A rental firm hires out welding cells by the week to metal shops that build frames, cabinets and tanks. It needs a floor-standing six-axis robot arm that carries a laser welding head with filler wire. Most customers are new to robots. They drive an arm into the ends of its travel and knock the head on fixtures. The firm's fitter must be able to repair an arm on site and set its zeros again.

Units travel by hand pallet truck and stand on concrete, which may be drilled. They work behind a fence, in fume and grinding dust. Laser, chiller, wire pusher and controller stand in cabinets that the firm already owns.

The maker is a machine builder. Long parts fit only its one gantry mill, and it has no horizontal machining centre.

| Need | Target or limit |
|---|---|
| Volume | 300 a year |
| Payload, head included | 10 kg at an ISO 9409-1-50-4-M6 tool face |
| Reach, turning axis to wrist centre | 1550 mm, ±5 mm |
| Turn about the vertical | at least 300° |
| Repeatability | 0.1 mm |
| Mass with stand and head | at most 400 kg |
| Floor area, over all fixings | at most 1250 × 1250 mm |
| Pallet truck | forks 85 mm high, 550 mm over both |
| Supply to the drives | 380 V three-phase, 5.8 kW |
| Power failure | no axis drops |
| Full-speed run into an end of travel | no large part scrapped |
| Laser | 1.5 kW, QBH plug, fibre bent no tighter than 100 mm radius |
| Beam weave | at least 4 mm wide |
| Wire | 1.2 mm, at least 6 m/min |
| Dust | kept out of drives |
| Build cost without the cabinets | 15,000 euros |

The designer's answer:

**What 10 kg at 1550 mm asks of each axis**

The links are 160 mm from the turning axis to the shoulder, 740 mm to the elbow, then 110 mm up and 640 mm out to the wrist. Stretched, that gives 160 + 740 + √(110² + 640²) = 1549 mm.

I estimate the lower arm at 37 kg, the elbow at 21, the forearm at 11 and the wrist at 4. With 10 kg at the tool face, J2 holds about 620 N m and J3 about 165 N m. For the wrist I put the load's centre 0.3 m from J5 or 0.15 m off J6.

| Axis | Holds, N m | Rated / peak, N m | Motor at full speed / limit, rpm |
|---|---|---|---|
| J1 | no weight | 490 / 1225 | 3040 / 4000 |
| J2 | 620 | 780 / 1960 | 3030 / 4000 |
| J3 | 165 | 305 / 915 | 4030 / 5000 |
| J4 | 31 | 51 / 98 | 4910 / 6000 |
| J5 | 31 | 44 / 96 | 5280 / 6000 |
| J6 | 15 | 29 / 56 | 5730 / 6000 |

The conduit's spring can add 63 × 0.128 = 8 N m at J4, J5 and J6, so they hold up to 39, 39 and 23 N m. Plain strain wave units of their sizes are rated at 39, 34 and 22 N m, which would leave J4 nothing to spare and J5 and J6 short by 5 and 1 N m. All three are therefore high-torque units, which fit the same seats. At 50 to 1 the one at J6 would give only 21 N m, so it has 80 to 1 and turns at 430°/s. The J4 drive is limited to 98 N m, which spares its belt.

J1 only accelerates. Stretched, the arm has about 88 kg m², so 1225 N m brings it to 165°/s in 0.2 s, before the rotor's own inertia. The motors add up to 2 + 2 + 1 + 0.4 + 0.2 + 0.2 = 5.8 kW.

**No balancer at the shoulder**

A spring balancer would allow a smaller J2 reducer. The next size down in its series gives 412 N m, so the balancer would have to carry over 200 N m, with its own pivots to wear. A 784 N m cycloidal unit holds the arm alone, and there is less to buy and service. The lower arm hangs on one side of the shoulder housing and the J2 motor sits on the other.

J1 to J3 use cycloidal reducers, J4 to J6 strain wave units. Their main bearings carry the joints; a thin-section bearing supports only the far side of the wrist.

**Keeping the middle of J1 and J4 free**

A motor on the J1 axis would push the harness outside, where 330° of turn would wind it round the base. The motor therefore stands 110 mm aside and drives a hollow reducer through 25 and 85 teeth. The harness rises through a 44 mm bore.

The wrist motors could sit behind the elbow and drive through nested tubes, but those would need bearings and bevel gears of their own. I lead only cables through the J4 bore and put both motors in the forearm with toothed belts. They cost J3 only 1.25 × 9.81 × (0.49 + 0.39) = 11 N m. J6 is driven across the J5 axis by mitre gears, so it turns a little with J5 and the controller must correct for it.

**Iron up to the elbow, aluminium beyond**

Each kilogram at the elbow costs J2 7 N m, and iron weighs 2.7 times as much as aluminium at the same wall. Elbow, forearm and wrist are therefore A356. The base is grey iron, the cheapest choice where weight does no harm. Turret and lower arm are ductile iron because their dog, ears and lugs take the stop blows.

All are cored sand castings. At 300 a year, die-casting tools would not pay, and weldments of these hollow shapes would need much fitting. The process asks for 1.5° of draft, walls of 6 to 9 mm and openings for the cores.

The lower arm is 944 mm long and fits only the gantry mill. It is stress-relieved, its two reducer seats are roughed there, and they are then finish-bored in one clamping so that J2 and J3 stay parallel.

**Drilling the floor instead of adding ballast**

Weight alone resists tipping with 332 × 9.81 × 0.41 = 1335 N m. J2's peak torque is already 1960 N m, and I estimate 3100 N m with all drives at their peaks. Ballast for that would break the 400 kg limit.

A 1000 × 1000 × 20 mm steel plate therefore stands on four feet, each with two M12 anchors outside the plate's edge, where a drill reaches them. With the arm over a corner, one foot sees 3100 / 1.174 − 332 × 9.81 / 4 = 1830 N of pull. The foot's lever turns this into 1.83 × 139 / 24 / 2 = 5.3 kN on each anchor, for which its type has to be chosen. The plate is levelled between nuts on the feet's M16 studs. Its underside is 100 mm up with at least 692 mm clear between the feet, so a pallet truck drives in.

**Stops that bend before the castings do**

Rigid stops would pass a run-in to the castings. Each stop of J1 to J3 instead has a sleeved steel horn that bends and is replaced. At J2 a 16 mm horn should yield at about 29 kN and absorb about 275 J, against about 210 J in a full-speed run-in. The lower arm's lug then sees 29,000 × 40 / (28 × 40² / 6) = 155 MPa where its blend begins. Ductile iron carries that; A356 would be close to yield. A motor that still pushes adds 1960 × 275 / 29,000 / 0.147 = 126 J, which is too much for the horn: the drive must cut its torque on contact, or the horn must absorb more.

**Fibre and hoses outside, motor leads mostly inside**

The 34 mm conduit for fibre, water, gas and head cable cannot pass the 24 mm liner of J4, so it runs outside. Loops of about 920 mm at J2 and 1300 mm at J1 should keep its radius near 110 mm. In the 29 mm bore the 8 mm fibre can lie 10.5 mm further in, at 99.5 mm, so the loops must be widened. A spring on the elbow's post takes up slack: at 0.114 N/mm and 240 mm of compression it pulls with 27 N. The conduit is clamped above the fibre plug, so no pull reaches the plug. Outside lines are easy to change, but exposed to knocks.

**A head that weaves and pulls wire**

A 35 mm collimator gives a beam of 2 × 35 × 0.08 = 5.6 mm. The scan mirrors span 9.9 mm of its path. Behind a 200 mm focus lens, the 6.5 mm nozzle bore passes a 5 mm weave. The protective window sits in a drawer. The drawer's dowel stands 6 mm to one side; straight opposite the screw, it would let the drawer in upside down.

A push feeder alone would have to force wire through the whole liner, so a grooved 30 mm roll on the head pulls it. At 110 rpm that is π × 0.03 × 110 = 10 m/min. Most head parts are milled or turned from 6061; the bracket is cut from an angle section.

**Assembly and repair on site**

The J1 reducer, turret and base go together first, then the platform, shoulder drives, lower arm and elbow. Forearm and wrist are built on the bench and join the J4 flange with eight M6 screws and a dowel, so a damaged pair comes off as one unit. Harness, grease, covers, head and conduit follow. A 6 mm gauge pin in paired notches sets each axis's zero.

**Verdict on the brief**

- Volume: the sand castings suit 300 a year. Whether the one gantry mill has the hours for as many lower arms and plates has to be worked out. Cut edges of the large castings need dressing by hand, which costs labour.
- Payload: met, 10 kg within the load centres above. The head uses about 6 kg of it. With the conduit's pull, J4 and J5 hold 31 + 8 = 39 N m and J6 holds 15 + 8 = 23 N m, below their rated 51, 44 and 29 N m. That duty is to be tested. Tool face: met.
- Reach: met, 1549 mm.
- Turn: met, 330°.
- Repeatability: to be tested. Backlash in the J1 gears alone gives 0.16 / 85 / 32.5 × 1550 = 0.09 mm at full reach when J1 reverses. That uses up nearly the whole limit, so the gears need less play, or points must be approached from one side.
- Mass: to be weighed; 332 kg is an estimate from arms of like reach.
- Floor area: met, 1118 × 1098 mm over the feet. The conduit's loop hangs out beyond the plate.
- Pallet truck: met, 100 mm high and 692 mm wide.
- Supply: 380 V met; power to be tested. 5.8 kW is the motors' summed rated output, so all six at full load together would draw more, through their losses. The controller is therefore set to cap their total draw at 5.8 kW, which may slow the hardest moves.
- Power failure: every axis motor has a spring-applied brake; holding to be tested.
- Run-in: to be tested at J1 to J3, once the motors' push is dealt with. J4 to J6 have no hard stops and rely on the controller's limits. Missed at J5, where an overrun can drive the head into the forearm: before release it needs a yielding stop like those of J1 to J3. Its place in the fork, where wrist and head must pass it within their limits, and a yield force that spares the forearm and the J5 reducer have to be worked out. J4 already sweeps a full turn and J6 two, so past their ends they meet no casting that they don't pass anyway, but an overrun can tear the conduit and the leads in J4.
- Knocks to the head: open. It is bolted on rigidly, and the model has no breakaway joint yet; one has to be added, or the load on the wrist worked out.
- Laser: QBH met; power and, with wider loops, fibre radius to be tested through the full travel.
- Weave: met, 5 mm.
- Wire: met, 10 m/min; pull through the liner to be tested.
- Dust: to be tested. The belt covers and the two elbow covers have gaskets, as castings that seat metal to metal would let dust through.
- Cost: not costed; quotes have to be obtained. Sand castings, the missing balancer, four motor types for six axes and the angle bracket serve it.

Two limits remain for the user. With the wrist bent, the fibre plug can reach the forearm, so the controller needs a tool zone. J4 and J6 together must stay within one turn of the conduit. Whether the firm's controller can enforce both is still to be asked. For me there remain the J5 stop, which the model doesn't have, wider conduit loops, and answers to the motors' push on the stops, the play in the J1 gears and knocks to the head.

design.py (build123d, millimetres) builds the pieces and their assembly, and ends with product, the parts list, where each made piece names the folder of its shop programs. Its other words: bodies: what moves as one, the first standing still; joins: how the copies of a body hold; joints: a tree, each at 0 in the pose drawn; stops: copies that meet at the end of a range; couples: gears, screws, belts and cables; springs: their two ends; cables: drawn only; order: each copy with the way it comes from, and how far; show: about six seconds of the product at work; yearly: how many are made in a year; spec: the ratings, loads, sizes and flows of such a product; drives: what moves each axis; tools: tool points with their payload. Part 1 of 6:

FILE: design.py
"""Six-axis laser welding robot: 10 kg payload, 1550 mm reach, wobble head and wire pull drive."""
import math
from bisect import bisect
from collections import namedtuple
from functools import cache
from itertools import accumulate

from build123d import *

# ---------------------------------------------------------------- axes and pose
DECK = 120  # top of the platform above the floor
SHOULDER_Y, SHOULDER_Z = -160, 500  # J2, from the middle of the foot
ARM, ELBOW, FOREARM, WRIST = 740, 110, 640, 110  # J2 to J3, J3 to J4, on to J5, on to the tool face
POSE = {"J1": 9, "J2": -3, "J3": -12, "J4": 22, "J5": 105, "J6": 15}  # from upright arm, level forearm and straight wrist
LIMITS = {"J1": (-165, 165), "J2": (-75, 115), "J3": (-85, 75), "J4": (-180, 180), "J5": (-120, 120), "J6": (-360, 360)}

# Each link has its own frame: x along J2, -y forward, z up.
BASE_AT = Pos(0, 0, DECK)
TURRET_AT = BASE_AT * Rot(0, 0, POSE["J1"])
ARM_AT = TURRET_AT * Pos(0, SHOULDER_Y, SHOULDER_Z) * Rot(POSE["J2"], 0, 0)
ELBOW_AT = ARM_AT * Pos(0, 0, ARM) * Rot(POSE["J3"], 0, 0)
FOREARM_AT = ELBOW_AT * Pos(0, 0, ELBOW) * Rot(0, -POSE["J4"], 0)
WRIST_AT = FOREARM_AT * Pos(0, -FOREARM, 0) * Rot(POSE["J5"] - 90, 0, 0)
TOOL_AT = WRIST_AT * Pos(0, 0, -WRIST) * Rot(0, 0, -POSE["J6"])

# ---------------------------------------------------------------- standard sizes and machined features
PITCH = {3: 0.5, 4: 0.7, 5: 0.8, 6: 1, 8: 1.25, 10: 1.5, 12: 1.75, 16: 2}
CLEARANCE = {3: 3.4, 4: 4.5, 5: 5.5, 6: 6.6, 8: 9, 10: 11, 12: 14, 16: 17.5}
CAP_HEAD = {3: (5.5, 2.5), 4: (7, 3), 5: (8.5, 4), 6: (10, 5), 8: (13, 6), 10: (16, 8), 12: (18, 10), 16: (24, 14)}  # ISO 4762: head, key
BUTTON_HEAD = {3: (5.7, 1.65, 2), 4: (7.6, 2.2, 2.5), 5: (9.5, 2.75, 3), 6: (10.5, 3.3, 4)}  # ISO 7380: head, height, key
LEAD_IN, SEAL_LEAD = 0.5, 1.2  # chamfers at seats, and where rubber slides in
SLIP, PRESS, BEARING_GRIP = 0.04, 0.07, 0.02  # play of a pilot; interference of a pressed tube, and of a bearing ring or dowel
DRAFT, STOCK = 1.5, 3  # castings: degrees from the parting; stock in cored seats
EDGE_BREAK, DOWEL_PLAY = 0.5, 2  # chamfer of cut edges; travel of a dowel in its slot
RIGHT, LEFT, BACK, FRONT, UP, DOWN = (1, 0, 0), (-1, 0, 0), (0, 1, 0), (0, -1, 0), (0, 0, 1), (0, 0, -1)
ON_END = (Align.CENTER, Align.CENTER, Align.MIN)
HANGING = (Align.CENTER, Align.CENTER, Align.MAX)
KEYWAY = (Align.MIN, Align.CENTER, Align.MIN)

Holes = namedtuple("Holes", "kind face spots d depth through seat pitch", defaults=(False, None, None))
Bore = namedtuple("Bore", "face d depth fit lead", defaults=(True, LEAD_IN))
Notch = namedtuple("Notch", "face angle r out depth")
GAUGE_D = 6  # each axis is at zero when a pin of this size lies in the notches on both sides of its joint


def face(origin, out):
    """A face through origin that looks along out; its own x is the link's x, or the link's y on side faces."""
    return Plane(origin, x_dir=BACK if out[0] else RIGHT, z_dir=out)


def circle_of(pcd, count, start=0):
    return [(pcd / 2 * math.cos(a), pcd / 2 * math.sin(a)) for a in (math.radians(start + k * 360 / count) for k in range(count))]


def corners(x, y):
    return [(x, y), (-x, y), (-x, -y), (x, -y)]


def tapped(on, spots, d, depth, through=False, pitch=None):
    return Holes("tap", on, spots, d, depth, through, None, pitch or PITCH[d])


def clear(on, spots, screw, depth, seat=None):
    """Through holes for screws; seat is a counterbore or spot face (across, deep)."""
    return Holes("drill", on, spots, CLEARANCE[screw], depth, True, seat)


def drilled(on, spots, d, depth, through=False):
    return Holes("drill", on, spots, d, depth, through)


def sunk(on, spots, d, depth):
    """Hollows that end in the point of a 118 degree drill."""
    return Holes("sink", on, spots, d, depth)


def reamed(on, spots, d, depth, through=False):
    return Holes("ream", on, spots, d, depth, through)


def tap_drill(d, pitch):
    return math.ceil(round((d - pitch) * 10, 3)) / 10


def spots_on(on, spots):
    return [on.location * Pos(x, y) for x, y in spots]


def notch_ends(notch):
    return [(notch.face.location * Rot(0, 0, notch.angle) * Pos(r, 0)).position for r in (notch.out, notch.r)]


def notch_cutter(notch):
    """A slot with a round end, from the rim of a face inward."""
    with BuildPart(mode=Mode.PRIVATE) as slot:
        with BuildSketch(Plane(notch.face.location * Rot(0, 0, notch.angle))):
            with Locations(((notch.r + notch.out) / 2, 0)):
                SlotCenterToCenter(notch.out - notch.r, GAUGE_D)
        extrude(amount=-notch.depth)
    return slot.part


def dowel_slot(holes, spot):
    """Of two dowels one stands in a hole, and the other in a slot that points at it and sets only the angle."""
    with BuildSketch(holes.face, mode=Mode.PRIVATE) as slot:
        with Locations(spot):
            SlotCenterToCenter(DOWEL_PLAY, holes.d)
    return slot.sketch.face()


def machine(*features):
    """Cuts bores, holes and notches into the part that is being built."""
    cutters = []
    for f in features:
        if isinstance(f, Notch):
            cutters.append(notch_cutter(f))
            continue
        if isinstance(f, Bore):
            r = f.d / 2
            line, places = [(r + f.lead, 0), *[(r, -f.lead)] * bool(f.lead), (r, -f.depth)], [f.face.location]
        else:
            r, places = f.d / 2, spots_on(f.face, f.spots)
            line = [(f.seat[0] / 2, 0), (f.seat[0] / 2, -f.seat[1]), (r, -f.seat[1])] if f.seat else [(r, 0)]
            line.append((r, -f.depth))
            if f.kind in ("tap", "ream") and not f.through:  # the drill goes deeper than tap or reamer
                pilot, more = (tap_drill(f.d, f.pitch) / 2, 2 * f.pitch) if f.kind == "tap" else (r - 0.1, 1)
                line += [(pilot, -f.depth), (pilot, -f.depth - more)]
        tip = r / math.tan(math.radians(59)) if getattr(f, "kind", None) == "sink" else 0
        cutter = Solid.revolve(half_section([(0, 0), *line, (0, line[-1][1] - tip)]), 360, Axis.Z)
        cutters += [cutter.moved(place) for place in places]
    add(cutters, mode=Mode.SUBTRACT)


def half_section(points):
    """The face that is revolved about z, from (radius, z); a third number rounds that corner."""
    shape = Face(Wire.make_polygon([(p[0], 0, p[1]) for p in points]))
    for p in points:
        if len(p) > 2:
            shape = shape.fillet_2d(p[2], [shape.vertices().sort_by_distance((p[0], 0, p[1]))[0]])
    return shape


def turned(*steps, edge=LEAD_IN):
    """A lathe profile from (diameter, z), anticlockwise; square outside corners get a chamfer."""
    points, out = [(d / 2, z) for d, z in steps], []
    for a, b, c in zip(points[-1:] + points, points, points[1:] + points[:1]):
        u, v = (b[0] - a[0], b[1] - a[1]), (c[0] - b[0], c[1] - b[1])
        lu, lv = math.hypot(*u), math.hypot(*v)
        if b[0] > 0 and (u[0] * v[1] - u[1] * v[0]) / (lu * lv) > 0.999 and min(lu, lv) > 2.2 * edge:
            out += [(b[0] - edge * u[0] / lu, b[1] - edge * u[1] / lu), (b[0] + edge * v[0] / lv, b[1] + edge * v[1] / lv)]
        else:
            out.append(b)
    return out


def spun(on, points):
    """A solid of revolution about the normal of a face."""
    return Solid.revolve(half_section(points), 360, Axis.Z).moved(on.location)


def core_print(on, d, start, end):
    """A round core from start to end along a face's normal; its outer end is coned, for draft."""
    return spun(on, [(0, start), (d / 2, start), (d / 2 - 0.03 * (end - start), end), (0, end + 0.03 * d)])


def rounded_box(on, width, height, radius):
    shape = Face(Wire.make_polygon(corners(width / 2, height / 2)))
    return shape.fillet_2d(radius, shape.vertices()).moved(on.location)


def lean(height):
    return height * math.tan(math.radians(DRAFT))


# ---------------------------------------------------------------- flowing bodies
def section_at(x, y0, y1, z0, z1, n, slope):
    """The outline across x: widest on the parting z = 0; n is 2 for an ellipse and 6 for nearly square."""
    y, half, edges = (y0 + y1) / 2, (y1 - y0) / 2, []
    for high in (z1, z0):
        inward = min(slope * abs(high), 0.6 * half)
        turns = [k * math.pi / 400 for k in range(401)]
        rise = [abs(math.sin(t)) ** (2 / n) if 0 < k < 400 else 0 for k, t in enumerate(turns)]
        fine = [Vector(x, y + (half - inward * r) * math.copysign(abs(math.cos(t)) ** (2 / n), math.cos(t)), high * r) for t, r in zip(turns, rise)]
        run = [0, *accumulate((b - a).length for a, b in zip(fine, fine[1:]))]
        spots = [(bisect(run, s := run[-1] * k / 12) - 1, s) for k in range(1, 12)]
        points = [fine[0], *(fine[i] + (fine[i + 1] - fine[i]) * ((s - run[i]) / (run[i + 1] - run[i])) for i, s in spots), fine[-1]]
        ways = [Vector(0, -inward, way * high).normalized() * (run[-1] / 12) for way in (1, -1)]
        edges.append(Edge.make_spline(points, ways, parameters=list(range(13)), scale=False))
    return Wire(edges)


def even(rows, count=14):
    """Rows at even steps, on curves that pass through the given ones and never overshoot them."""
    steps = [math.hypot(b[0] - a[0], max(abs(v - u) for u, v in zip(a[1:5], b[1:5]))) for a, b in zip(rows, rows[1:])]
    rates = [[(v - u) / h for u, v in zip(a, b)] for a, b, h in zip(rows, rows[1:], steps)]
    slopes = [rates[0], *([2 * p * q / (p + q) if p * q > 0 else 0 for p, q in zip(a, b)] for a, b in zip(rates, rates[1:])), rates[-1]]
    out = []
    for i in range(count):
        s, k = i * sum(steps) / (count - 1), 0
        while k < len(steps) - 1 and s > steps[k]:
            s, k = s - steps[k], k + 1
        t, h = s / steps[k], steps[k]
        out.append([(1 + 2 * t) * (1 - t) ** 2 * a + t * (1 - t) ** 2 * h * p + t * t * (3 - 2 * t) * b + t * t * (t - 1) * h * q
                    for a, b, p, q in zip(rows[k], rows[k + 1], slopes[k], slopes[k + 1])])
    return out


def body(rows, at, wall=0):
    """A smooth solid along at's x through rows (x, y0, y1, z0, z1, n); with a wall, the room inside it."""
    near = [(rows[max(k - 1, 0)], rows[min(k + 1, len(rows) - 1)]) for k in range(len(rows))]
    rows = [(r[0], *(r[i] + wall * math.hypot(1, (b[i] - a[i]) / (b[0] - a[0])) * (1 if i % 2 else -1) for i in range(1, 5)), r[5]) for r, (a, b) in zip(rows, near)]
    return Solid.make_loft([at * section_at(*r, lean(1)) for r in even(rows)])


# ---------------------------------------------------------------- bought drives
Servo = namedtuple("Servo", "name side length cap cap_d pilot spigot pcd screw flange shaft reach key ring plug kg")
MAIN_MOTOR = Servo("AC servo motor 130, 2 kW, 9.55 N m, 4000 rpm, 24 V brake, absolute encoder", 130, 180, 36, 96, 110, 5, 145, 8, 14, 22, 55, 6, 115, (34, 44), 9.4)
ELBOW_MOTOR = Servo("AC servo motor 80, 1 kW, 3.18 N m, 5000 rpm, 24 V brake, absolute encoder", 80, 142, 24, 62, 70, 3, 90, 6, 10, 19, 35, 6, 72, (20, 16), 3.7)
ROLL_MOTOR = Servo("AC servo motor 60, 400 W, 1.27 N m, 6000 rpm, 24 V brake, absolute encoder", 60, 116, 20, 48, 50, 3, 70, 4, 7, 14, 30, 5, 0, (15, 12), 1.7)
WRIST_MOTOR = Servo("AC servo motor 60, 200 W, 0.64 N m, 6000 rpm, 24 V brake, absolute encoder", 60, 88, 20, 48, 50, 3, 70, 4, 7, 14, 30, 5, 0, (15, 12), 1.25)
MOTOR_SEAMS, SEAM = (0.14, 0.86), 1  # where the end bells meet the stator's frame, as shares of the length; wide and deep

Cycloid = namedtuple("Cycloid", "name od spigot length flange pcd count screw carrier out_pcd out_count out_screw hole ratio kg")
J1_GEAR = Cycloid("cycloidal reducer, hollow RV type 50C, 32.54 to 1, 490 N m", 222, 182, 68, (25, 45), 204, 8, 10, 160, 125, 8, 10, 56, 32.54, 14.6)
J2_GEAR = Cycloid("cycloidal reducer, RV type 80E, 121 to 1, 784 N m", 222, 190, 84, (20, 40), 206, 16, 8, 160, 118, 8, 12, 42, 121, 12.7)
J3_GEAR = Cycloid("cycloidal reducer, RV type 42N, 121 to 1, 412 N m", 159, 136, 66, (16, 34), 147, 16, 6, 118, 84, 6, 10, 37, 121, 6.3)
RING_CORD, RING_GROOVE = 2.5, (3.3, 2)  # O-rings: cord; groove wide and deep
J2_SLEEVE, J3_SLEEVE = 40, 35  # input gears, where the lip seals run

Wave = namedtuple("Wave", "name od flange pcd screw body depth top out_z out_d out_pcd out_count out_screw bore shaft in_d in_pcd in_z ratio kg")
J4_GEAR = Wave("strain wave reducer, hollow high-torque unit 25, 50 to 1, 51 N m, crossed roller output", 115, 9, 102, 4, 90, 27.5, 18, 21, 76, 57, 12, 4, 29, 35, 42, 35.5, -33.5, 50, 2.05)
J5_GEAR = Wave("strain wave reducer, hollow high-torque unit 20, 80 to 1, 44 N m, 51.5 long, input on two ball bearings, crossed roller output",
               95, 8, 84, 3, 74, 8.5, 32.5, 37, 62, 46, 8, 4, 21, 26, 34, 27.5, -14.5, 80, 1.33)
J6_GEAR = Wave("strain wave reducer, hollow high-torque unit 17, 80 to 1, 29 N m, crossed roller output", 84, 7, 74, 3, 64, 28.5, 19, 20, 54, 40, 8, 3, 19, 24, 32, 25.5, -35.5, 80, 1.0)
WAVE_SCREWS = 12

# HTD 3M belts, 9 wide: teeth of the belt and of the driven pulley
BELT_PITCH, BELT_WIDTH, BELT_BACK, BELT_LAND = 3, 9, 0.8, 0.38
BELT_TOOTH = [(0.35, 1.15), (0.85, 0.65), (1.0, 0)]
MOTOR_TEETH, BELTS = 30, {"J4": (84, 52), "J5": (140, 44), "J6": (200, 30)}
PULLEY_FACE, PULLEY_RIM, PULLEY_HUB, PULLEY_HUB_D, PULLEY_WEB = 10.3, 1.2, 7.5, 24, 4.5
PULLEY_LENGTH = PULLEY_FACE + 2 * PULLEY_RIM
PULLEY_SINK = {"J4": 0, "J5": 4.5}  # so far the teeth reach back over the reducer's input shaft


def belt_centres(joint):
    teeth, driven = BELTS[joint]
    r1, r2, c = MOTOR_TEETH * BELT_PITCH / math.tau, driven * BELT_PITCH / math.tau, teeth * BELT_PITCH / 2
    for _ in range(30):
        a = math.asin((r1 - r2) / c)
        c = (teeth * BELT_PITCH - r1 * (math.pi + 2 * a) - r2 * (math.pi - 2 * a)) / (2 * math.cos(a))
    return c


def motor_holes(motor):
    return circle_of(motor.pcd, 4, 45)


def case_holes(gear):
    return circle_of(gear.pcd, gear.count, 180 / gear.count)


def wave_holes(gear):
    return circle_of(gear.pcd, WAVE_SCREWS, 15)


def output_holes(gear):
    return circle_of(gear.out_pcd, gear.out_count, 180 / gear.out_count)


def input_holes(gear):
    return circle_of(gear.in_pcd, 6)


# ---------------------------------------------------------------- platform and base
PLATFORM, PLATFORM_T, PLATFORM_R = 1000, 20, 30
FEET = corners(420, 410)
# Each foot reaches out past one edge of the platform, where it takes two M12 floor anchors. The platform is levelled between two nuts on its fixed stud
FOOT_PLATE_T, FOOT_PAD_R, ANCHOR_D, ANCHOR_PAD_R, ANCHOR_SPOTS = 20, 34, 14, 24, [(40, 115), (-40, 115)]
STUD_D, STUD_LENGTH, STUD_NUT = 16, 140, (24, 14.8)  # its nuts, ISO 4032: across, high
NUT_LEVELS = (FOOT_PLATE_T, DECK - PLATFORM_T - STUD_NUT[1], DECK)
FOOT_PLATE_HOLES = [tapped(face((0, 0, FOOT_PLATE_T), UP), [(0, 0)], STUD_D, FOOT_PLATE_T, True), drilled(face((0, 0, FOOT_PLATE_T), UP), ANCHOR_SPOTS, ANCHOR_D, FOOT_PLATE_T, True)]
FOOT, FOOT_T, FOOT_R, FOOT_BOLTS = 340, 22, 20, corners(145, 145)
FOOT_DOWEL, FOOT_DOWELS = (10, 40), [(110, 152), (-110, 152)]
BASE_TOP, BASE_R, BASE_ROOT_R, BASE_WALL = 219, 140, 154, 7
J1_SEAT, BASE_DECK = 177, (159, 181)  # the carrier's seat; underside and top of the deck
BASE_RECESS, TUBE_D, TUBE_WALL, TUBE_TOP = 232, 50, 3, 384
BOX_W, BOX_H, BOX_Y, BOX_WINDOW = 164, 146, 235, (124, 96)  # connector box
BOX_FACE = face((0, BOX_Y, 74), BACK)
STOP_FACE, STOP_BLOCK, STOP_CORNER = face((0, -128, BASE_TOP - 3), FRONT), (30, 44, 36), 6  # J1 stop: floor of its pocket; wide, high, thick
STOP_SCREWS, HORN, HORN_ROOT, HORN_OUT = [(0, -11), (0, -30)], (16, 28), 2, 25  # its horn bends at about 30 kN and takes up the 340 J of a run-in; a bent one is replaced
PLATE_SIZE, PLATE_T, PLATE_SCREWS = (156, 132), 3, [*corners(71, 57), (0, 57), (0, -57)]  # connector plate
POWER_SPOT, POWER_FLANGE, POWER_CUT, POWER_SCREWS = (-38, 0), (43, 113, 5), (35, 86), corners(16, 51.5)  # heavy connector, size 16 B
SIGNAL_SPOT, SOCKET_CUT = (36, 24), 35.5
SOCKET_D, SOCKET_FLANGE, SOCKET_FLANGE_T, SOCKET_SQUARE = 34.9, 40, 2.4, 31.75  # MIL-DTL-26482 square flange socket, shell 22
SOCKET_SCREWS = corners(SOCKET_SQUARE / 2, SOCKET_SQUARE / 2)
BATTERY_BOARD, BOARD_T, BOARD_POST, CLINCH_D = (70, 44), 1.6, 8, 4.2
BATTERY_SPOT, BATTERY_HOLES, BATTERY_PLUG, EARTH_SPOT = (24, -24), corners(30, 17), (17, 14), (-4, 30)
CELL_SPOT, HOLDER_PEGS, PEG_D = (0, -3), [(-23.24, 6), (23.24, -6)], 2.64  # AA cell holder
BATTERY_POSTS = [(BATTERY_SPOT[0] + x, BATTERY_SPOT[1] + y) for x, y in BATTERY_HOLES]
PLATE_TOP, SOCKET_SPOTS = face((0, 0, PLATE_T), UP), [(SIGNAL_SPOT[0] + x, SIGNAL_SPOT[1] + y) for x, y in SOCKET_SCREWS]
POWER_SPOTS = [(POWER_SPOT[0] + x, POWER_SPOT[1] + y) for x, y in POWER_SCREWS]
PLATE_HOLES = [tapped(PLATE_TOP, SOCKET_SPOTS, 3, PLATE_T, True), tapped(PLATE_TOP, POWER_SPOTS, 4, PLATE_T, True), tapped(PLATE_TOP, [EARTH_SPOT], 5, PLATE_T, True),
               drilled(PLATE_TOP, BATTERY_POSTS, CLINCH_D, PLATE_T, True)]
STAR_T, TERMINAL_T, TERMINAL_END = 0.6, 0.8, (7.5, 0, 12)  # earth bonds: serrated washer, ring terminal and the mouth of its barrel
CONDUIT_D, HOLDER_RISE, HOLDER_RING, CLAMP_SCREWS, CONDUIT_SPOT = 34, 30, (44, 22), [(0, 17), (0, -17)], (-150, 440)  # conduit holders
PLATFORM_HOLDER = Plane((*CONDUIT_SPOT, 0), x_dir=FRONT, z_dir=UP)
PLATFORM_HOLES = [tapped(face((0, 0, 0), UP), FOOT_BOLTS, 16, PLATFORM_T, True), clear(face((0, 0, 0), UP), FEET, STUD_D, PLATFORM_T),
                  tapped(PLATFORM_HOLDER, CLAMP_SCREWS, 5, 9), reamed(face((0, 0, 0), UP), FOOT_DOWELS, FOOT_DOWEL[0], PLATFORM_T, True)]
BASE_FIXTURE = drilled(face((0, 0, FOOT_T), UP), corners(152, 108), 6.6, FOOT_T, True)  # screws through these hold the casting on the mill
BASE_RELIEFS = sunk(face((0, 0, 0), DOWN), BASE_FIXTURE.spots, 14, 7)
BASE_BORES = [Bore(face((0, 0, BASE_TOP), UP), BASE_RECESS, BASE_TOP - BASE_DECK[1], False),
              Bore(face((0, 0, BASE_DECK[1]), UP), J1_GEAR.carrier, BASE_DECK[1] - J1_SEAT),
              Bore(face((0, 0, J1_SEAT), UP), TUBE_D, J1_SEAT - BASE_DECK[0])]
BASE_SPOT = Bore(face((0, 0, BASE_DECK[0] - STOCK), DOWN), 150, STOCK, False)
BASE_HOLES = [clear(face((0, 0, FOOT_T), UP), FOOT_BOLTS, 16, FOOT_T, (28, 1)),
              clear(face((0, 0, J1_SEAT), UP), output_holes(J1_GEAR), J1_GEAR.out_screw, J1_SEAT - BASE_DECK[0]),
              tapped(BOX_FACE, PLATE_SCREWS, 5, 10)]
CLAMP_STUD, CLAMP_WALL, BUNDLE_CLAMP, HARNESS_CLAMP = 12, 4, (40, 75), (24, 75)  # clamps below J1 and on both sides of J2: bore, rise
BASE_CLAMP_HOLE = tapped(face((0, 62, BASE_DECK[0]), DOWN), [(0, 0)], 8, CLAMP_STUD + 1)
BASE_STOP_HOLES = tapped(STOP_FACE, STOP_SCREWS, 8, 12.5, True)
BASE_TIP_HOLES = drilled(BOX_FACE, POWER_SPOTS, 5, 4)  # room for the tips of the power socket's screws
BASE_DOWEL_HOLE = reamed(face((0, 0, FOOT_T), UP), FOOT_DOWELS[:1], FOOT_DOWEL[0], FOOT_T, True)
BASE_BOND = tapped(face((0, 0, BASE_DECK[0]), DOWN), [(30, -30)], 5, 10)
# Fresh grease goes in at the turret's roof, sinks through the J1 reducer and leaves by a drain in the deck
DRAIN_WELL, DRAIN_R, DRAIN_RIB = Bore(face((0, 0, J1_SEAT), UP), 78, 2, False), 34, 26
DRAIN_PORT = Holes("tap", face((-145, 0, 167.5), LEFT), [(0, 0)], 12, 19, False, (20, 4), 1.5)
DRAIN_WAYS = [drilled(DRAIN_PORT.face, [(0, 0)], 10.5, -DRAIN_PORT.face.origin.X - DRAIN_R + 5),
              drilled(DRAIN_WELL.face, [(-DRAIN_R, 0)], 8, J1_SEAT - DRAIN_PORT.face.origin.Z)]
J1_NOTCH = Notch(face((0, 0, BASE_TOP), UP), 180, 134, 146, 8)
STOP_HOLES = [clear(face((0, 0, STOP_BLOCK[2]), UP), STOP_SCREWS, 8, STOP_BLOCK[2], (14, 12))]
TUBE_PROFILE = turned((TUBE_D - 2 * TUBE_WALL, BASE_DECK[0]), (TUBE_D + PRESS, BASE_DECK[0]), (TUBE_D + PRESS, J1_SEAT + 1), (TUBE_D - 0.02, J1_SEAT + 2),
                      (TUBE_D - 0.02, TUBE_TOP), (TUBE_D - 2 * TUBE_WALL, TUBE_TOP), edge=1)

# ---------------------------------------------------------------- turret
DRUM_R, DRUM_TOP, TURRET_WALL = 137, 326, 8
DRUM_BOTTOM, DRUM_RING = J1_SEAT + J1_GEAR.flange[1], 27
MODULE, PINION_TEETH, WHEEL_TEETH, BACKLASH = 2, 25, 85, 0.08  # J1 spur stage
J1_MOTOR_ANGLE, J1_MOTOR_Z, TOWER_TOP = 25, 365, 372
J1_MOTOR_XY = circle_of(MODULE * (PINION_TEETH + WHEEL_TEETH), 1, J1_MOTOR_ANGLE)[0]
J1_MOTOR_FACE = face((*J1_MOTOR_XY, J1_MOTOR_Z), UP)
TOWER_ROOF, MOTOR_STEP_X = 343, 32  # underside of the tower's roof; where the motor's seat begins
UPRIGHT = Plane((0, 0, 0), x_dir=UP, z_dir=RIGHT)  # rows: height, back, front, left, right, fullness
TOWER_ROWS = [(228, -78, 0, -22, 106, 3), (241, -92, 10, -28, 122, 3), (264, -110, 24, -38, 148, 3.5), (292, -117, 38, -46, 165, 4.5),
              (332, -121, 46, -50, 172, 6), (378, -121, 48, -50, 174, 7)]
NECK_ROWS = [(262, -30, 118, -70, 40, 2.4), (300, -10, 132, -92, 36, 2.8), (335, 22, 162, -102, 22, 3.4), (375, 52, 212, -106, 12, 4.2),
             (415, 62, 246, -107, 7, 5), (465, 66, 256, -105, 5, 5)]
BARREL_R, BARREL_X, BARREL_RIM, BARREL_BAND = 126, (-114, 10), 7, (3, 16)  # shoulder housing; the band round its motor end: high, wide
J2_SEAT_X = -120  # face of the J2 carrier
SHOULDER = face((0, SHOULDER_Y, SHOULDER_Z), RIGHT)
SHOULDER_LIP = face((BARREL_X[0], SHOULDER_Y, SHOULDER_Z), LEFT)
J2_CASE_FACE = face((J2_SEAT_X + J2_GEAR.flange[1], SHOULDER_Y, SHOULDER_Z), LEFT)
J2_MOTOR_FACE, J2_WALL, J2_PAD = SHOULDER.offset(BARREL_X[1]), 24, 136
STOP_R, STOP_ANGLES, EAR_R, EAR_X = 147, (-90, 130), 22, (-42, 4)  # J2 buffers, from the top toward the front
EAR_SPOTS = [(-STOP_R * math.sin(math.radians(a)), STOP_R * math.cos(math.radians(a))) for a in STOP_ANGLES]
DOG = (26, 166, 227, 257)  # J1 stop dog at the back: wide, reach, bottom, top
J1_LAND, J1_SEAL, TUBE_SEAL, J2_SEAL, J3_SEAL = 60, (60, 80, 8), (50, 72, 8), (40, 62, 7), (35, 52, 7)  # lip seals
TURRET_BORES = {
    "case": Bore(face((0, 0, DRUM_BOTTOM), DOWN), J1_GEAR.spigot, DRUM_RING, lead=SEAL_LEAD),
    "tube seal": Bore(face((0, 0, TOWER_ROOF), DOWN), TUBE_SEAL[1], 9, lead=SEAL_LEAD),
    "tube": Bore(face((0, 0, TOWER_ROOF + 9), DOWN), TUBE_D + 6, TOWER_TOP - TOWER_ROOF - 8, False),
    "J1 pilot": Bore(J1_MOTOR_FACE, MAIN_MOTOR.pilot, 6),
    "J1 seal": Bore(J1_MOTOR_FACE.offset(-6), J1_SEAL[1], 10, lead=SEAL_LEAD),
    "pinion": Bore(J1_MOTOR_FACE.offset(-16), J1_LAND + 4, J1_MOTOR_Z - TOWER_ROOF - 16, False),
    "lip": Bore(SHOULDER_LIP, J2_GEAR.od + 4, J2_CASE_FACE.origin.X - BARREL_X[0], False),
    "J2 case": Bore(J2_CASE_FACE, J2_GEAR.spigot, 26, lead=SEAL_LEAD),
    "J2 pilot": Bore(J2_MOTOR_FACE, MAIN_MOTOR.pilot, 6),
    "J2 seal": Bore(J2_MOTOR_FACE.offset(-6), J2_SEAL[1], 10, lead=SEAL_LEAD),
    "J2 input": Bore(J2_MOTOR_FACE.offset(-16), J2_SEAL[0] + 14, J2_WALL - 16, False)}
# The horns of the stop pins bend in a run-in and spare the castings: at J2 under 29 kN, by 30 degrees for 275 J; at J3 under 14 kN, by 20 degrees for 76 J.
J2_HORN, J3_HORN, PIN_REACH, PIN_ROOT = HORN[0], 12, 40, 2  # across; long from the collar; radius at the root
J2_PIN_GRIP, J3_PIN_GRIP = 0.035, 0.05  # the shank is r6 in iron, and u6 in the elbow's aluminium, which widens when warm
PIN_SHANK, PIN_COLLAR, BUFFER = (24, 42), (28, 2), (25, 26)  # across, long
PIN_PULLER = tapped(face((0, 0, PIN_COLLAR[1] + PIN_REACH), UP), [(0, 0)], 6, 10)
EAR_HOLES = Holes("ream", face((EAR_X[0], SHOULDER_Y, SHOULDER_Z), LEFT), [(y, -z) for y, z in EAR_SPOTS], PIN_SHANK[0], EAR_X[1] - EAR_X[0], True, (PIN_COLLAR[0] + 2, PIN_COLLAR[1]))
TURRET_HOLES = [tapped(TURRET_BORES["case"].face, case_holes(J1_GEAR), J1_GEAR.screw, 18),
                tapped(J1_MOTOR_FACE, motor_holes(MAIN_MOTOR), MAIN_MOTOR.screw, 14),
                tapped(J2_CASE_FACE, case_holes(J2_GEAR), J2_GEAR.screw, 17),
                tapped(J2_MOTOR_FACE, motor_holes(MAIN_MOTOR), MAIN_MOTOR.screw, 14), EAR_HOLES]
TURRET_CLAMP_HOLE = tapped(Plane(Pos(-67, SHOULDER_Y, SHOULDER_Z) * Rot(-110, 0, 0)).offset(BARREL_R - 1.5), [(0, 0)], 8, CLAMP_STUD + 1)
HARNESS_SWIVEL = 35  # the turret's clamp points down into the loop, which bends on 3.5 diameters or more through the range of J2
GUIDE_BOSS = (28, 80)  # carries the conduit's clamp between the loops of J1 and J2: across, long
GUIDE_BOSS_HOLE = tapped(face((-135, 105, 282), LEFT), [(0, 0)], 8, CLAMP_STUD + 1)
J2_NOTCH = Notch(SHOULDER_LIP, 0, 117.5, 130, 6)
TURRET_NOTCHES = [J1_NOTCH._replace(face=TURRET_BORES["case"].face), J2_NOTCH]
J1_GREASE = tapped(face((0, 0, DRUM_TOP + 0.5), UP), [(-68, 42), (54, -64)], 6, 12, True)
J2_GREASE = tapped(SHOULDER.offset(BARREL_RIM), [(0, 80), (0, -80)], 6, 11, True)
WHEEL_Z, WHEEL_WIDTH, WHEEL_PILOT, WHEEL_PCD = 265, 18, 66, 82
WHEEL_TIP, PINION_TIP = MODULE * (WHEEL_TEETH + 2), MODULE * (PINION_TEETH + 2)
WHEEL_PROFILE = turned((WHEEL_PILOT, 0), (WHEEL_TIP, 0), (WHEEL_TIP, WHEEL_WIDTH), (146, WHEEL_WIDTH), (140, 8), (WHEEL_PILOT, 8))
WHEEL_HOLES = [clear(face((0, 0, 8), UP), circle_of(WHEEL_PCD, 6), 6, 8)]
PINION_Z, PINION_WIDTH, PINION_CUP, WASHER_T = WHEEL_Z - 2, 22, (30, 10), 6
PINION_LENGTH = J1_MOTOR_Z - MAIN_MOTOR.spigot - 1 - PINION_Z
PINION_PROFILE = turned((PINION_CUP[0], 0), (PINION_TIP, 0), (PINION_TIP, PINION_WIDTH), (40, PINION_WIDTH), (40, PINION_LENGTH - 16), (J1_LAND - 3, PINION_LENGTH - 16),
                        (J1_LAND, PINION_LENGTH - 12), (J1_LAND, PINION_LENGTH), (MAIN_MOTOR.shaft, PINION_LENGTH), (MAIN_MOTOR.shaft, PINION_CUP[1]), PINION_CUP)
KEY_RISE, WASHER_D = 2.8, 28  # keyway depth in a hub (DIN 6885); end washer

# ---------------------------------------------------------------- lower arm
ALONG_ARM = Plane((0, 0, 0), x_dir=UP, z_dir=BACK)  # rows: height, outer side, inner side, front, back, fullness
ARM_ROWS = [(-75, -166, -124, -56, 56, 3), (-20, -197, -122, -92, 92, 3.5), (40, -235, -120, -98, 98, 4), (110, -243, -119, -86, 86, 4.5),
            (200, -234, -117, -74, 74, 4.5), (290, -221, -113, -67, 67, 4.5), (390, -199, -106, -62, 62, 4.5), (490, -177, -96, -59, 59, 4.5),
            (600, -162, -87, -60, 60, 4.5), (680, -157, -85, -65, 65, 4.5), (745, -155, -86, -66, 66, 4.5)]
ARM_WALL, HUB_R, HUB_X, HUB_POCKET, HUB_PLATE = 6.5, 118, (-116, -172), 150, 18
TOP_HUB_R, TOP_HUB_X, TOP_POCKET, TOP_PLATE, J3_SEAT_X = 86, (-82, -160), 124, 15, -86
HUB_FACE, TOP_HUB_FACE, LID_FACE = face((HUB_X[0], 0, 0), RIGHT), face((TOP_HUB_X[0], 0, ARM), RIGHT), face((TOP_HUB_X[1], 0, ARM), LEFT)
ARM_LUG, ARM_SLOT = (-64, 28, 40), (255, 64, 24)  # stop lug: end, high, thick; core window: height, long, wide
LUG_ROOT_X, LUG_BLEND = -120, 16
LUG_RIB = (-156, 24)  # behind the lug, from the front wall to the back wall: its edge, thick
J3_STOP_R, J3_STOP_ANGLE, J3_LUGS, J3_LUG_X = 104, 5, (118, 28), -112  # J3 buffer, from the top toward the front; its two lugs: reach, side, middle
ARM_BOSSES, BOSS_D, CONDUIT_CLAMP = [(-128, 74, 560), (-166, 80, 300)], 26, (CONDUIT_D, 31)  # the conduit's clamps on the arm's back: bore, rise
LID_D, LID_T, LID_SCREWS, LID_HOLE = 160, 2, circle_of(146, 4, 45), 30
ARM_BORES = [Bore(HUB_FACE, J2_GEAR.carrier, HUB_X[0] - J2_SEAT_X), Bore(TOP_HUB_FACE, J3_GEAR.carrier, TOP_HUB_X[0] - J3_SEAT_X)]
ARM_HOLES = [clear(face((J2_SEAT_X - HUB_PLATE - STOCK, 0, 0), LEFT), output_holes(J2_GEAR), J2_GEAR.out_screw, HUB_PLATE + STOCK, (20, STOCK)),
             clear(face((J3_SEAT_X - TOP_PLATE - STOCK, 0, ARM), LEFT), output_holes(J3_GEAR), J3_GEAR.out_screw, TOP_PLATE + STOCK, (20, STOCK)),
             tapped(LID_FACE, LID_SCREWS, 4, 10, True)]
ARM_GREASE = [tapped(h.face, [(0, 0)], 6, h.depth, True) for h in ARM_HOLES[:2]]
ARM_CLAMP_HOLE = tapped(ARM_HOLES[0].face, [(0, -J2_GEAR.out_pcd / 2)], 8, CLAMP_STUD + 1)
ARM_BOSS_HOLES = [tapped(face(spot, BACK), [(0, 0)], 8, CLAMP_STUD + 1) for spot in ARM_BOSSES]
ARM_BOND = tapped(ARM_HOLES[0].face, [(0, 38)], 5, STOCK + 10)._replace(seat=ARM_HOLES[0].seat)
J3_NOTCH = Notch(TOP_HUB_FACE, 45, TOP_HUB_R, 96, 6)
ARM_NOTCHES = [J2_NOTCH._replace(face=HUB_FACE), J3_NOTCH]
ARM_RELIEF = sunk(TOP_HUB_FACE, [(0, 0)], 14, ARM_BORES[1].depth + 7)  # sinks the head of a screw that holds the casting on the mill

# ---------------------------------------------------------------- elbow
ELBOW_X, ELBOW_WALL = (-80, 104), 7
J3_BOX = [(ELBOW_X[0], 175, 87), (-42, 178, 58), (0, 180, 22), (ELBOW_X[1], 170, 17)]  # x, side, corner radius
J4_BOX_X, J4_BOX_Y, J4_BOX_Z, J4_BOX_R = (-78, 100), (-84, 40), (34, 220), 26
J4_BARREL_R, J4_LIP_Y, J4_SEAT_Y = 78, -110, -92
J3_CASE_FACE, J3_MOTOR_FACE, J3_WALL = face((J3_SEAT_X + J3_GEAR.flange[1], 0, 0), LEFT), face((34, 0, 0), RIGHT), 20
J3_HOOD_FACE, J4_HOOD_FACE = face((ELBOW_X[1], 0, 0), RIGHT), face((0, J4_BOX_Y[1], 155), BACK)
J4_CASE_FACE, J4_PLATE_Y = face((0, J4_SEAT_Y, ELBOW), FRONT), -34
J4_MOTOR_Z = ELBOW + belt_centres("J4")
J4_PLATE_FACE = face((0, J4_PLATE_Y, J4_MOTOR_Z), BACK)
Hood = namedtuple("Hood", "width height depth bevel ear end")
J3_HOOD, J4_HOOD, HOOD_WALL, HOOD_FLANGE = Hood(166, 166, 114, 28, 9.5, 15), Hood(140, 116, 92, 30, 9.5, 5), 4, 7
HOOD_SEAT = (10, 1.5)  # spot faces for the covers' screws: across, deep
POST_FACE, POST_PAD, POST_SCREWS = face((0, 2, 222), UP), (84, 70), corners(26, 20)
LABEL_FACE, LABEL_PAD = face((0, 91, 0), BACK), (62, 116)  # pad of the rating plate
MOTOR_PLATE_T, J4_PLATE_SLOTS, WRIST_PLATE_SLOTS, SLOT_PLAY = 5, corners(42, 9), corners(26, 39), 4
SLOT_WASHER = (4.3, 9, 0.8)  # ISO 7089 M4: bridges each slot under its tension screw
GLAND_D, GLAND_BORE, GLAND_TOP, GLAND_PAD = 32, 25, 30, (46, 12)  # the harness enters the left wall: its gland; the pad inside, across and thick
GLAND_HOLE = Holes("tap", face((J4_BOX_X[0], -10, 150), LEFT), [(0, 0)], GLAND_D, GLAND_PAD[1], True, (42, 2), 1.5)
J3_PIN_HOLE = EAR_HOLES._replace(face=face((J4_BOX_X[0], 0, 0), LEFT), spots=circle_of(2 * J3_STOP_R, 1, -90 - J3_STOP_ANGLE), through=False)
J3_PIN_BOSS = (48, 54)  # across, deep


def hood_screws(hood):
    return corners(hood.width / 2 - hood.ear, hood.height / 2 - hood.ear)


ELBOW_BORES = {
    "lip": Bore(face((ELBOW_X[0], 0, 0), LEFT), J3_GEAR.od + 3, J3_CASE_FACE.origin.X - ELBOW_X[0], False),
    "J3 case": Bore(J3_CASE_FACE, J3_GEAR.spigot, 22, lead=SEAL_LEAD),
    "J3 pilot": Bore(J3_MOTOR_FACE, ELBOW_MOTOR.pilot, 4),
    "J3 seal": Bore(J3_MOTOR_FACE.offset(-4), J3_SEAL[1], 10, lead=SEAL_LEAD),
    "J3 input": Bore(J3_MOTOR_FACE.offset(-14), J3_SEAL[0] + 9, J3_WALL - 14, False),
    "J4 lip": Bore(face((0, J4_LIP_Y, ELBOW), FRONT), J4_GEAR.od + 5, J4_SEAT_Y - J4_LIP_Y, False),
    "J4 case": Bore(J4_CASE_FACE, J4_GEAR.body, 29)}
J3_PAD, J3_GREASE = (88, 100, 11), tapped(J3_MOTOR_FACE.offset(STOCK), [(54, 0), (-54, 0)], 6, J3_WALL + STOCK, True)  # the motor's faced seat; grease ports beside it
ELBOW_FIXTURE = drilled(J4_CASE_FACE, circle_of(J4_GEAR.pcd, 6, 30)[:3], 6.6, 24, True)  # screws through these and the grease ports hold the casting on the mill
ELBOW_RELIEFS = sunk(J4_CASE_FACE, ELBOW_FIXTURE.spots, 14, 6)
ELBOW_HOLES = [tapped(J3_CASE_FACE, case_holes(J3_GEAR), J3_GEAR.screw, 14), tapped(J3_MOTOR_FACE, motor_holes(ELBOW_MOTOR), ELBOW_MOTOR.screw, 12), J3_GREASE,
               tapped(J3_HOOD_FACE, hood_screws(J3_HOOD), 5, 11), tapped(J4_CASE_FACE, wave_holes(J4_GEAR), J4_GEAR.screw, 9),
               tapped(J4_HOOD_FACE, hood_screws(J4_HOOD), 5, 11), tapped(J4_PLATE_FACE, J4_PLATE_SLOTS, 4, 9)]
POST_HOLES = tapped(POST_FACE, POST_SCREWS, 6, 16, True)
J4_NOTCH = Notch(ELBOW_BORES["J4 lip"].face, 90, 68, 82, 6)
ELBOW_NOTCHES = [J3_NOTCH._replace(face=ELBOW_BORES["lip"].face, angle=-J3_NOTCH.angle), J4_NOTCH]
POST_T, POST_BEND_R, POST_SLOPE, POST_RUN, POST_FOOT, POST_HEAD = 8, 10, 36, 282, 70, 56  # conduit post
POST_WIDTH, POST_CORNER, POST_TURN = (76, 50), 8, math.radians(POST_SLOPE)
POST_STEP = 2 * POST_BEND_R + POST_T  # both bends together, on the underside
POST_TOP = face((0, -POST_FOOT / 2 - POST_STEP * math.sin(POST_TURN) - POST_RUN * math.cos(POST_TURN) - POST_HEAD / 2,
                 POST_T + POST_STEP * (1 - math.cos(POST_TURN)) + POST_RUN * math.sin(POST_TURN)), UP)
POST_DRILLING = [tapped(POST_TOP, CLAMP_SCREWS, 5, POST_T, True), clear(face((0, 0, POST_T), UP), POST_SCREWS, 6, POST_T)]
# A spring round the conduit, between the post's holder and a collar, draws it back by up to 200 and lets it out by 300, with 5 to 63 N.
# The conduit, which it keeps taut, is its guide rod
CONDUIT_SPRING, CONDUIT_SPRING_FITTED, SPRING_COLLAR = (2.5, 41, 60, 740), 500, (48, 20, 8)  # wire, outside, active coils, free length; collar: across, long, its cup
ROOT_Y, ROOT_R, ROOT_NECK, ROOT_T, ROOT_PILOT, ROOT_PCD = -128, 66, 51, 12, 76, 118  # the forearm's flange
ROOT_SCREWS = circle_of(ROOT_PCD, 8, 22.5)  # they go in from the front, so forearm and wrist come off as one unit
ADAPTER_T, LINER_D = J4_SEAT_Y - J4_GEAR.out_z - ROOT_Y, 27
ADAPTER_D, ADAPTER_BACK = 138, face((0, 0, -2), DOWN)
ADAPTER_PROFILE = turned((LINER_D, 0), (J4_GEAR.out_d, 0), (J4_GEAR.out_d, -2), (ADAPTER_D, -2), (ADAPTER_D, ADAPTER_T), (ROOT_PILOT - 2 * SLIP, ADAPTER_T),
                         (ROOT_PILOT - 2 * SLIP, ADAPTER_T + 3), (LINER_D, ADAPTER_T + 3))
ROOT_DOWEL, DOWEL = circle_of(ROOT_PCD, 1), (6, 16)  # clocks the forearm on the roll flange
ADAPTER_HOLES = [clear(face((0, 0, ADAPTER_T + 3), UP), output_holes(J4_GEAR), J4_GEAR.out_screw, ADAPTER_T + 3, (8, 8)),
                 tapped(face((0, 0, ADAPTER_T), UP), ROOT_SCREWS, 6, ADAPTER_T + 2, True), reamed(face((0, 0, ADAPTER_T), UP), ROOT_DOWEL, DOWEL[0], DOWEL[1] / 2)]
ADAPTER_NOTCH = J4_NOTCH._replace(face=ADAPTER_BACK, angle=-J4_NOTCH.angle)
LINER_PROFILE = turned((LINER_D - 3, -72), (LINER_D - 0.2, -72), (LINER_D - 0.2, 2), (LINER_D + PRESS, 3), (LINER_D + PRESS, ADAPTER_T + 3), (LINER_D - 3, ADAPTER_T + 3))

# ---------------------------------------------------------------- forearm and wrist
ALONG_FOREARM = Plane((0, 0, 0), x_dir=FRONT, z_dir=UP)  # rows: distance, left, right, bottom, top, fullness
FOREARM_ROWS = [(134, -47, 47, -47, 47, 2), (165, -46, 46, -46, 46, 2), (215, -50, 50, -47, 47, 2.2), (275, -61, 61, -50, 50, 2.8),
                (330, -69, 69, -52, 52, 3.6), (375, -70, 70, -53, 53, 4)]
FORK_X, FORK_GAP, FORK_DEPTH, FORK_WALL = 74, 50, 110, 6  # half widths over the prongs and between them
CHEEK = ((-FOREARM, 60), (-350, 56))  # the covers' outline: y and radius of each end
BELT_FLOOR, BELT_RIM, POCKET_RIM, MOTOR_WINDOW = 57, 10, 9, (-519, -338, 33)
ACCESS_D, ACCESS_FACE, ACCESS_WALL = 70, face((0, FORK_DEPTH - FOREARM, 0), FRONT), FORK_WALL + 2  # the core's print leaves a hole in the fork, which is plugged
COVER_H, COVER_WALL, COVER_SEAT = 20, 4, 5
J5_MOTOR_Y, J6_MOTOR_Y = belt_centres("J5") - FOREARM, belt_centres("J6") - FOREARM
ROOT_FACE = face((0, ROOT_Y, 0), BACK)
WRIST_BEARING, CROSS_BEARING, IDLER_BEARING = (80, 100, 10), (15, 28, 7), (6, 19, 6)
WRIST_BEARING_X, BOSS_POCKET_Y = -52, -535  # its inner side, which the trunnion sets; where the belt pocket ends beside its boss
BOSS_X = WRIST_BEARING[2] - WRIST_BEARING_X
GASKET_T, GASKET_GAP = 1, 0.8  # under the covers: free and squeezed


def cheek_radius(y):
    (y0, r0), (y1, r1) = CHEEK
    return r0 + (r1 - r0) * (y - y0) / (y1 - y0)


NOTCH_W, NOTCH_SPOTS = 8, [(-590, 90), (-490, 90), (-390, 90), (CHEEK[0][0], 135), (CHEEK[1][0], 45)]  # screw notches: place along the cover, angle
NOTCHES = [Pos(y, 0) * Rot(0, 0, side * angle) * Pos(cheek_radius(y) - BELT_RIM / 2, 0) for y, angle in NOTCH_SPOTS for side in (1, -1)]
COVER_SCREWS = [(notch.position.X, notch.position.Y) for notch in NOTCHES]
FOREARM_BORES = {"root": Bore(ROOT_FACE, ROOT_PILOT, 5),
                 "J5 case": Bore(face((BELT_FLOOR, -FOREARM, 0), RIGHT), J5_GEAR.body, BELT_FLOOR - FORK_GAP),
                 "bearing": Bore(face((-BOSS_X, -FOREARM, 0), LEFT), WRIST_BEARING[1] + BEARING_GRIP, BOSS_X - FORK_GAP)}  # bored through: the reducer locates the wrist, and the outer ring floats

FOREARM_HOLES = [clear(ROOT_FACE, ROOT_SCREWS, 6, ROOT_T), reamed(ROOT_FACE, ROOT_DOWEL, DOWEL[0], ROOT_T, True),
                 tapped(FOREARM_BORES["J5 case"].face, wave_holes(J5_GEAR), J5_GEAR.screw, BELT_FLOOR - FORK_GAP, True),
                 tapped(face((BELT_FLOOR, J5_MOTOR_Y, 0), RIGHT), WRIST_PLATE_SLOTS, 4, BELT_FLOOR - FORK_GAP, True),
                 tapped(face((-BELT_FLOOR, J6_MOTOR_Y, 0), LEFT), WRIST_PLATE_SLOTS, 4, BELT_FLOOR - FORK_GAP, True),
                 tapped(face((FORK_X, 0, 0), RIGHT), COVER_SCREWS, 4, 9), tapped(face((-FORK_X, 0, 0), LEFT), COVER_SCREWS, 4, 9)]
COVER_HOLES = [clear(face((0, 0, COVER_SEAT), UP), COVER_SCREWS, 4, COVER_SEAT)]
J5_NOTCH = Notch(face((FORK_X, -FOREARM, 0), RIGHT), 90, 58, 66, FORK_X - FORK_GAP + 2)
WRIST_R, WRIST_X, NOSE_R, NOSE_SEAT, NOSE_END = 58, 48.5, 47, 78, 104
J5_OUT_X, TRUNNION_PILOT, TRUNNION_SCREWS = BELT_FLOOR + J5_GEAR.flange - J5_GEAR.out_z, 54, circle_of(66, 6)
J5_WELL_X, J5_WALL, J5_WELL_R = J5_OUT_X + 2.5, 8, 45  # the J5 unit lies in a well of the wrist: its floor, the wall behind it, its outside
WRIST_BORES = {"well": Bore(face((WRIST_X, 0, 0), RIGHT), J5_GEAR.body + 2, WRIST_X - J5_WELL_X, False),
               "output": Bore(face((J5_WELL_X, 0, 0), RIGHT), J5_GEAR.out_d, J5_WELL_X - J5_OUT_X),
               "trunnion": Bore(face((-WRIST_X, 0, 0), LEFT), TRUNNION_PILOT, 16),
               "heads": Bore(face((J5_OUT_X - J5_WALL - STOCK / 2, 0, 0), LEFT), TRUNNION_PILOT - 0.4, STOCK / 2, False),
               "J6 case": Bore(face((0, 0, -NOSE_SEAT), DOWN), J6_GEAR.body, J6_GEAR.depth + 1.5)}
WRIST_HOLES = [clear(face((J5_OUT_X, 0, 0), RIGHT), output_holes(J5_GEAR), J5_GEAR.out_screw, J5_WALL),
               tapped(WRIST_BORES["trunnion"].face, TRUNNION_SCREWS, 4, 10), tapped(WRIST_BORES["J6 case"].face, wave_holes(J6_GEAR), J6_GEAR.screw, 8)]
WRIST_NOTCH = J5_NOTCH._replace(face=WRIST_BORES["well"].face, angle=J5_NOTCH.angle + 90, depth=6)
MITRE_GREASE = [tapped(Plane(Rot(angle - 90, 0, 0)).offset(WRIST_R), [(0, 0)], 6, 7.5, True) for angle in (0, 40)]  # nipple and vent of the mitre gears' room
MITRE_MODULE, MITRE_TEETH, MITRE_BACK, MITRE_BORE, MITRE_HUB = 1.5, 20, 30, 10, 24
SHIM, CROSS_SEAL = (16, 0.5), (15, 25, 5)  # DIN 988 shims set the gears' mesh; a lip seal keeps their grease off the belt
MITRE_SEAT = MITRE_BACK + SHIM[1]
TRUNNION_COLLAR, FLAT_DEPTH, TRUNNION_Z = 85, 1, (34, 65)  # along the cross shaft from the wrist centre
TRUNNION_PROFILE = turned((CROSS_BEARING[1], TRUNNION_Z[0]), (TRUNNION_PILOT - SLIP, TRUNNION_Z[0]), (TRUNNION_PILOT - SLIP, WRIST_X), (WRIST_BEARING[0] + BEARING_GRIP, WRIST_X),
                          (WRIST_BEARING[0] + BEARING_GRIP, BOSS_X), (TRUNNION_COLLAR, BOSS_X), (TRUNNION_COLLAR, TRUNNION_Z[1]), (CROSS_BEARING[1], TRUNNION_Z[1]),
                          (CROSS_BEARING[1], TRUNNION_Z[1] - CROSS_BEARING[2]), (CROSS_SEAL[1], TRUNNION_Z[1] - CROSS_BEARING[2]), (CROSS_SEAL[1], TRUNNION_Z[0] + CROSS_BEARING[2]),
                          (CROSS_BEARING[1], TRUNNION_Z[0] + CROSS_BEARING[2]))
TRUNNION_HOLES = [clear(face((0, 0, TRUNNION_Z[1]), UP), TRUNNION_SCREWS, 4, TRUNNION_Z[1] - WRIST_X, (8, 4.5))]
SPACER_BORE, SPACER_END = WRIST_BEARING[0] + 0.2, -WRIST_BEARING_X - 0.1  # it keeps the bearing's inner ring at the trunnion's collar
SPACER_PROFILE = turned((SPACER_BORE, WRIST_X), (TRUNNION_COLLAR, WRIST_X), (TRUNNION_COLLAR, SPACER_END), (SPACER_BORE, SPACER_END), edge=0.1)
PULLEY_X = BELT_FLOOR + J5_GEAR.flange - J5_GEAR.in_z - PULLEY_SINK["J5"] - PULLEY_HUB  # hub ends of the wrist's pulleys
SHAFT_ENDS, CLIP = (14, PULLEY_X + PULLEY_HUB + PULLEY_LENGTH - 0.7), (14.3, 1.1)  # cross shaft; DIN 471 groove
JOURNAL_START = TRUNNION_Z[0] + CLIP[1]  # the journal is ground from a relief at its shoulder, and is hardened under the seal's lip
CROSS_PROFILE = turned((0, SHAFT_ENDS[0]), (MITRE_BORE - 0.02, SHAFT_ENDS[0]), (MITRE_BORE - 0.02, MITRE_SEAT), (18, MITRE_SEAT), (18, TRUNNION_Z[0]),
                       (CLIP[0], TRUNNION_Z[0]), (CLIP[0], JOURNAL_START), (CROSS_BEARING[0], JOURNAL_START),
                       (CROSS_BEARING[0], TRUNNION_Z[1]), (CLIP[0], TRUNNION_Z[1]), (CLIP[0], TRUNNION_Z[1] + CLIP[1]), (CROSS_BEARING[0], TRUNNION_Z[1] + CLIP[1]),
                       (CROSS_BEARING[0], PULLEY_X), (WRIST_MOTOR.shaft - 0.02, PULLEY_X), (WRIST_MOTOR.shaft - 0.02, SHAFT_ENDS[1]), (0, SHAFT_ENDS[1]))
STUB_SEAT = NOSE_SEAT + J6_GEAR.in_z
STUB_PROFILE = turned((0, SHAFT_ENDS[0]), (MITRE_BORE - 0.02, SHAFT_ENDS[0]), (MITRE_BORE - 0.02, MITRE_SEAT), (SHIM[0], MITRE_SEAT), (SHIM[0], STUB_SEAT - 5), (J6_GEAR.in_d, STUB_SEAT - 5),
                      (J6_GEAR.in_d, STUB_SEAT), (J6_GEAR.bore - SLIP, STUB_SEAT), (J6_GEAR.bore - SLIP, STUB_SEAT + 6), (0, STUB_SEAT + 6))
STUB_HOLES = [clear(face((0, 0, STUB_SEAT - 5), DOWN), input_holes(J6_GEAR), 3, 5)]
NOSE_TOP, NOSE_GROOVES = NOSE_END - NOSE_SEAT, [(8, 10), (16, 18)]
NOSE_PROFILE = turned((J6_GEAR.od + 0.2, 1), (2 * NOSE_R + 2, 1), *((2 * NOSE_R + more, z) for a, b in NOSE_GROOVES for more, z in ((2, a), (-1, a), (-1, b), (2, b))),
                      (2 * NOSE_R + 2, NOSE_TOP - 3), (2 * NOSE_R - 4, NOSE_TOP), (J6_GEAR.body + 0.2, NOSE_TOP), (J6_GEAR.body + 0.2, J6_GEAR.flange), (J6_GEAR.od + 0.2, J6_GEAR.flange))
NOSE_HOLES = [clear(face((0, 0, NOSE_TOP), UP), wave_holes(J6_GEAR), J6_GEAR.screw, NOSE_TOP - J6_GEAR.flange, (6, 12))]
FLANGE_D, FLANGE_RECESS, FLANGE_SCREWS, FLANGE_DOWEL = 63, 31.5, circle_of(50, 4, 45), [(0, 25)]  # ISO 9409-1-50-4-M6
FLANGE_T = WRIST - NOSE_SEAT - J6_GEAR.out_z
FLANGE_PROFILE = turned((20, -1.5), (J6_GEAR.shaft + 5 - SLIP, -1.5), (J6_GEAR.shaft + 5 - SLIP, 0), (FLANGE_D, 0), (FLANGE_D, FLANGE_T), (FLANGE_RECESS, FLANGE_T),
                        (FLANGE_RECESS, FLANGE_T - 6), (20, FLANGE_T - 6))
FLANGE_FACE = face((0, 0, FLANGE_T), UP)
FLANGE_HOLES = [clear(FLANGE_FACE, output_holes(J6_GEAR), J6_GEAR.out_screw, FLANGE_T, (6, 5)), tapped(FLANGE_FACE, FLANGE_SCREWS, 6, FLANGE_T, True),
                reamed(FLANGE_FACE, FLANGE_DOWEL, 6, FLANGE_T, True)]
NOSE_NOTCH, FLANGE_NOTCH = Notch(face((0, 0, NOSE_TOP), UP), 180, 28, 52, 3), Notch(FLANGE_FACE, 180, 31, 36, FLANGE_T - 3)

# ---------------------------------------------------------------- welding head, in its own frame
HEAD_SHIFT = (22, -38)  # from the tool's frame: so far out that the fibre's plug turns past the fork
HEAD_AT = TOOL_AT * Pos(*HEAD_SHIFT)
HEAD_X, HEAD_Y, HEAD_Z, HEAD_R, HEAD_LID_T = 47, (-136, -66), (-162, -24), 5, 4
BRACKET_X, BRACKET_Y, BRACKET_Z, BRACKET_WALL, BRACKET_BOSS = (-26, 61), (HEAD_Y[1] + HEAD_SHIFT[1], 36), -117, 16, 3  # cut from a 140 x 120 x 16 angle
FIBRE_XY, BEAM_XY, SCAN_Z, GALVO_D = (-16, -86), (4, -112), -110, 16  # the beam comes down, crosses two galvanometers and a fixed mirror, and goes on down
HEAD_POCKETS = [((82, 102), -95, -122), ((82, 52), -70, -100)]  # size, middle, floor: for leads and for the board
HEAD_TOP, HEAD_BOTTOM, HEAD_FRONT, HEAD_BACK = face((0, 0, HEAD_Z[1]), UP), face((*BEAM_XY, HEAD_Z[0]), DOWN), face((0, HEAD_Y[0], 0), FRONT), face((0, HEAD_Y[1], 0), BACK)
HEAD_RIGHT, HEAD_LEFT, LID_FRONT = face((HEAD_X, 0, 0), RIGHT), face((-HEAD_X, 0, 0), LEFT), HEAD_FRONT.offset(HEAD_LID_T)
HEAD_SCREWS, HEAD_LID_SCREWS = [(x, z) for x in (-31, 31) for z in (45, 92)], [(-38, -28.5), (2, -28.5), (-38, -154), (38, -154)]
SOCKET_PLATE, FIBRE_SCREWS = ((-10, -86), (58, 36), 6), [(x, y) for x in (-35, 15) for y in (-73, -94)]  # QBH socket
LENS_D, LENS_BLOCK, BLOCK_SCREWS = 20, (44, 52), corners(17, 17)
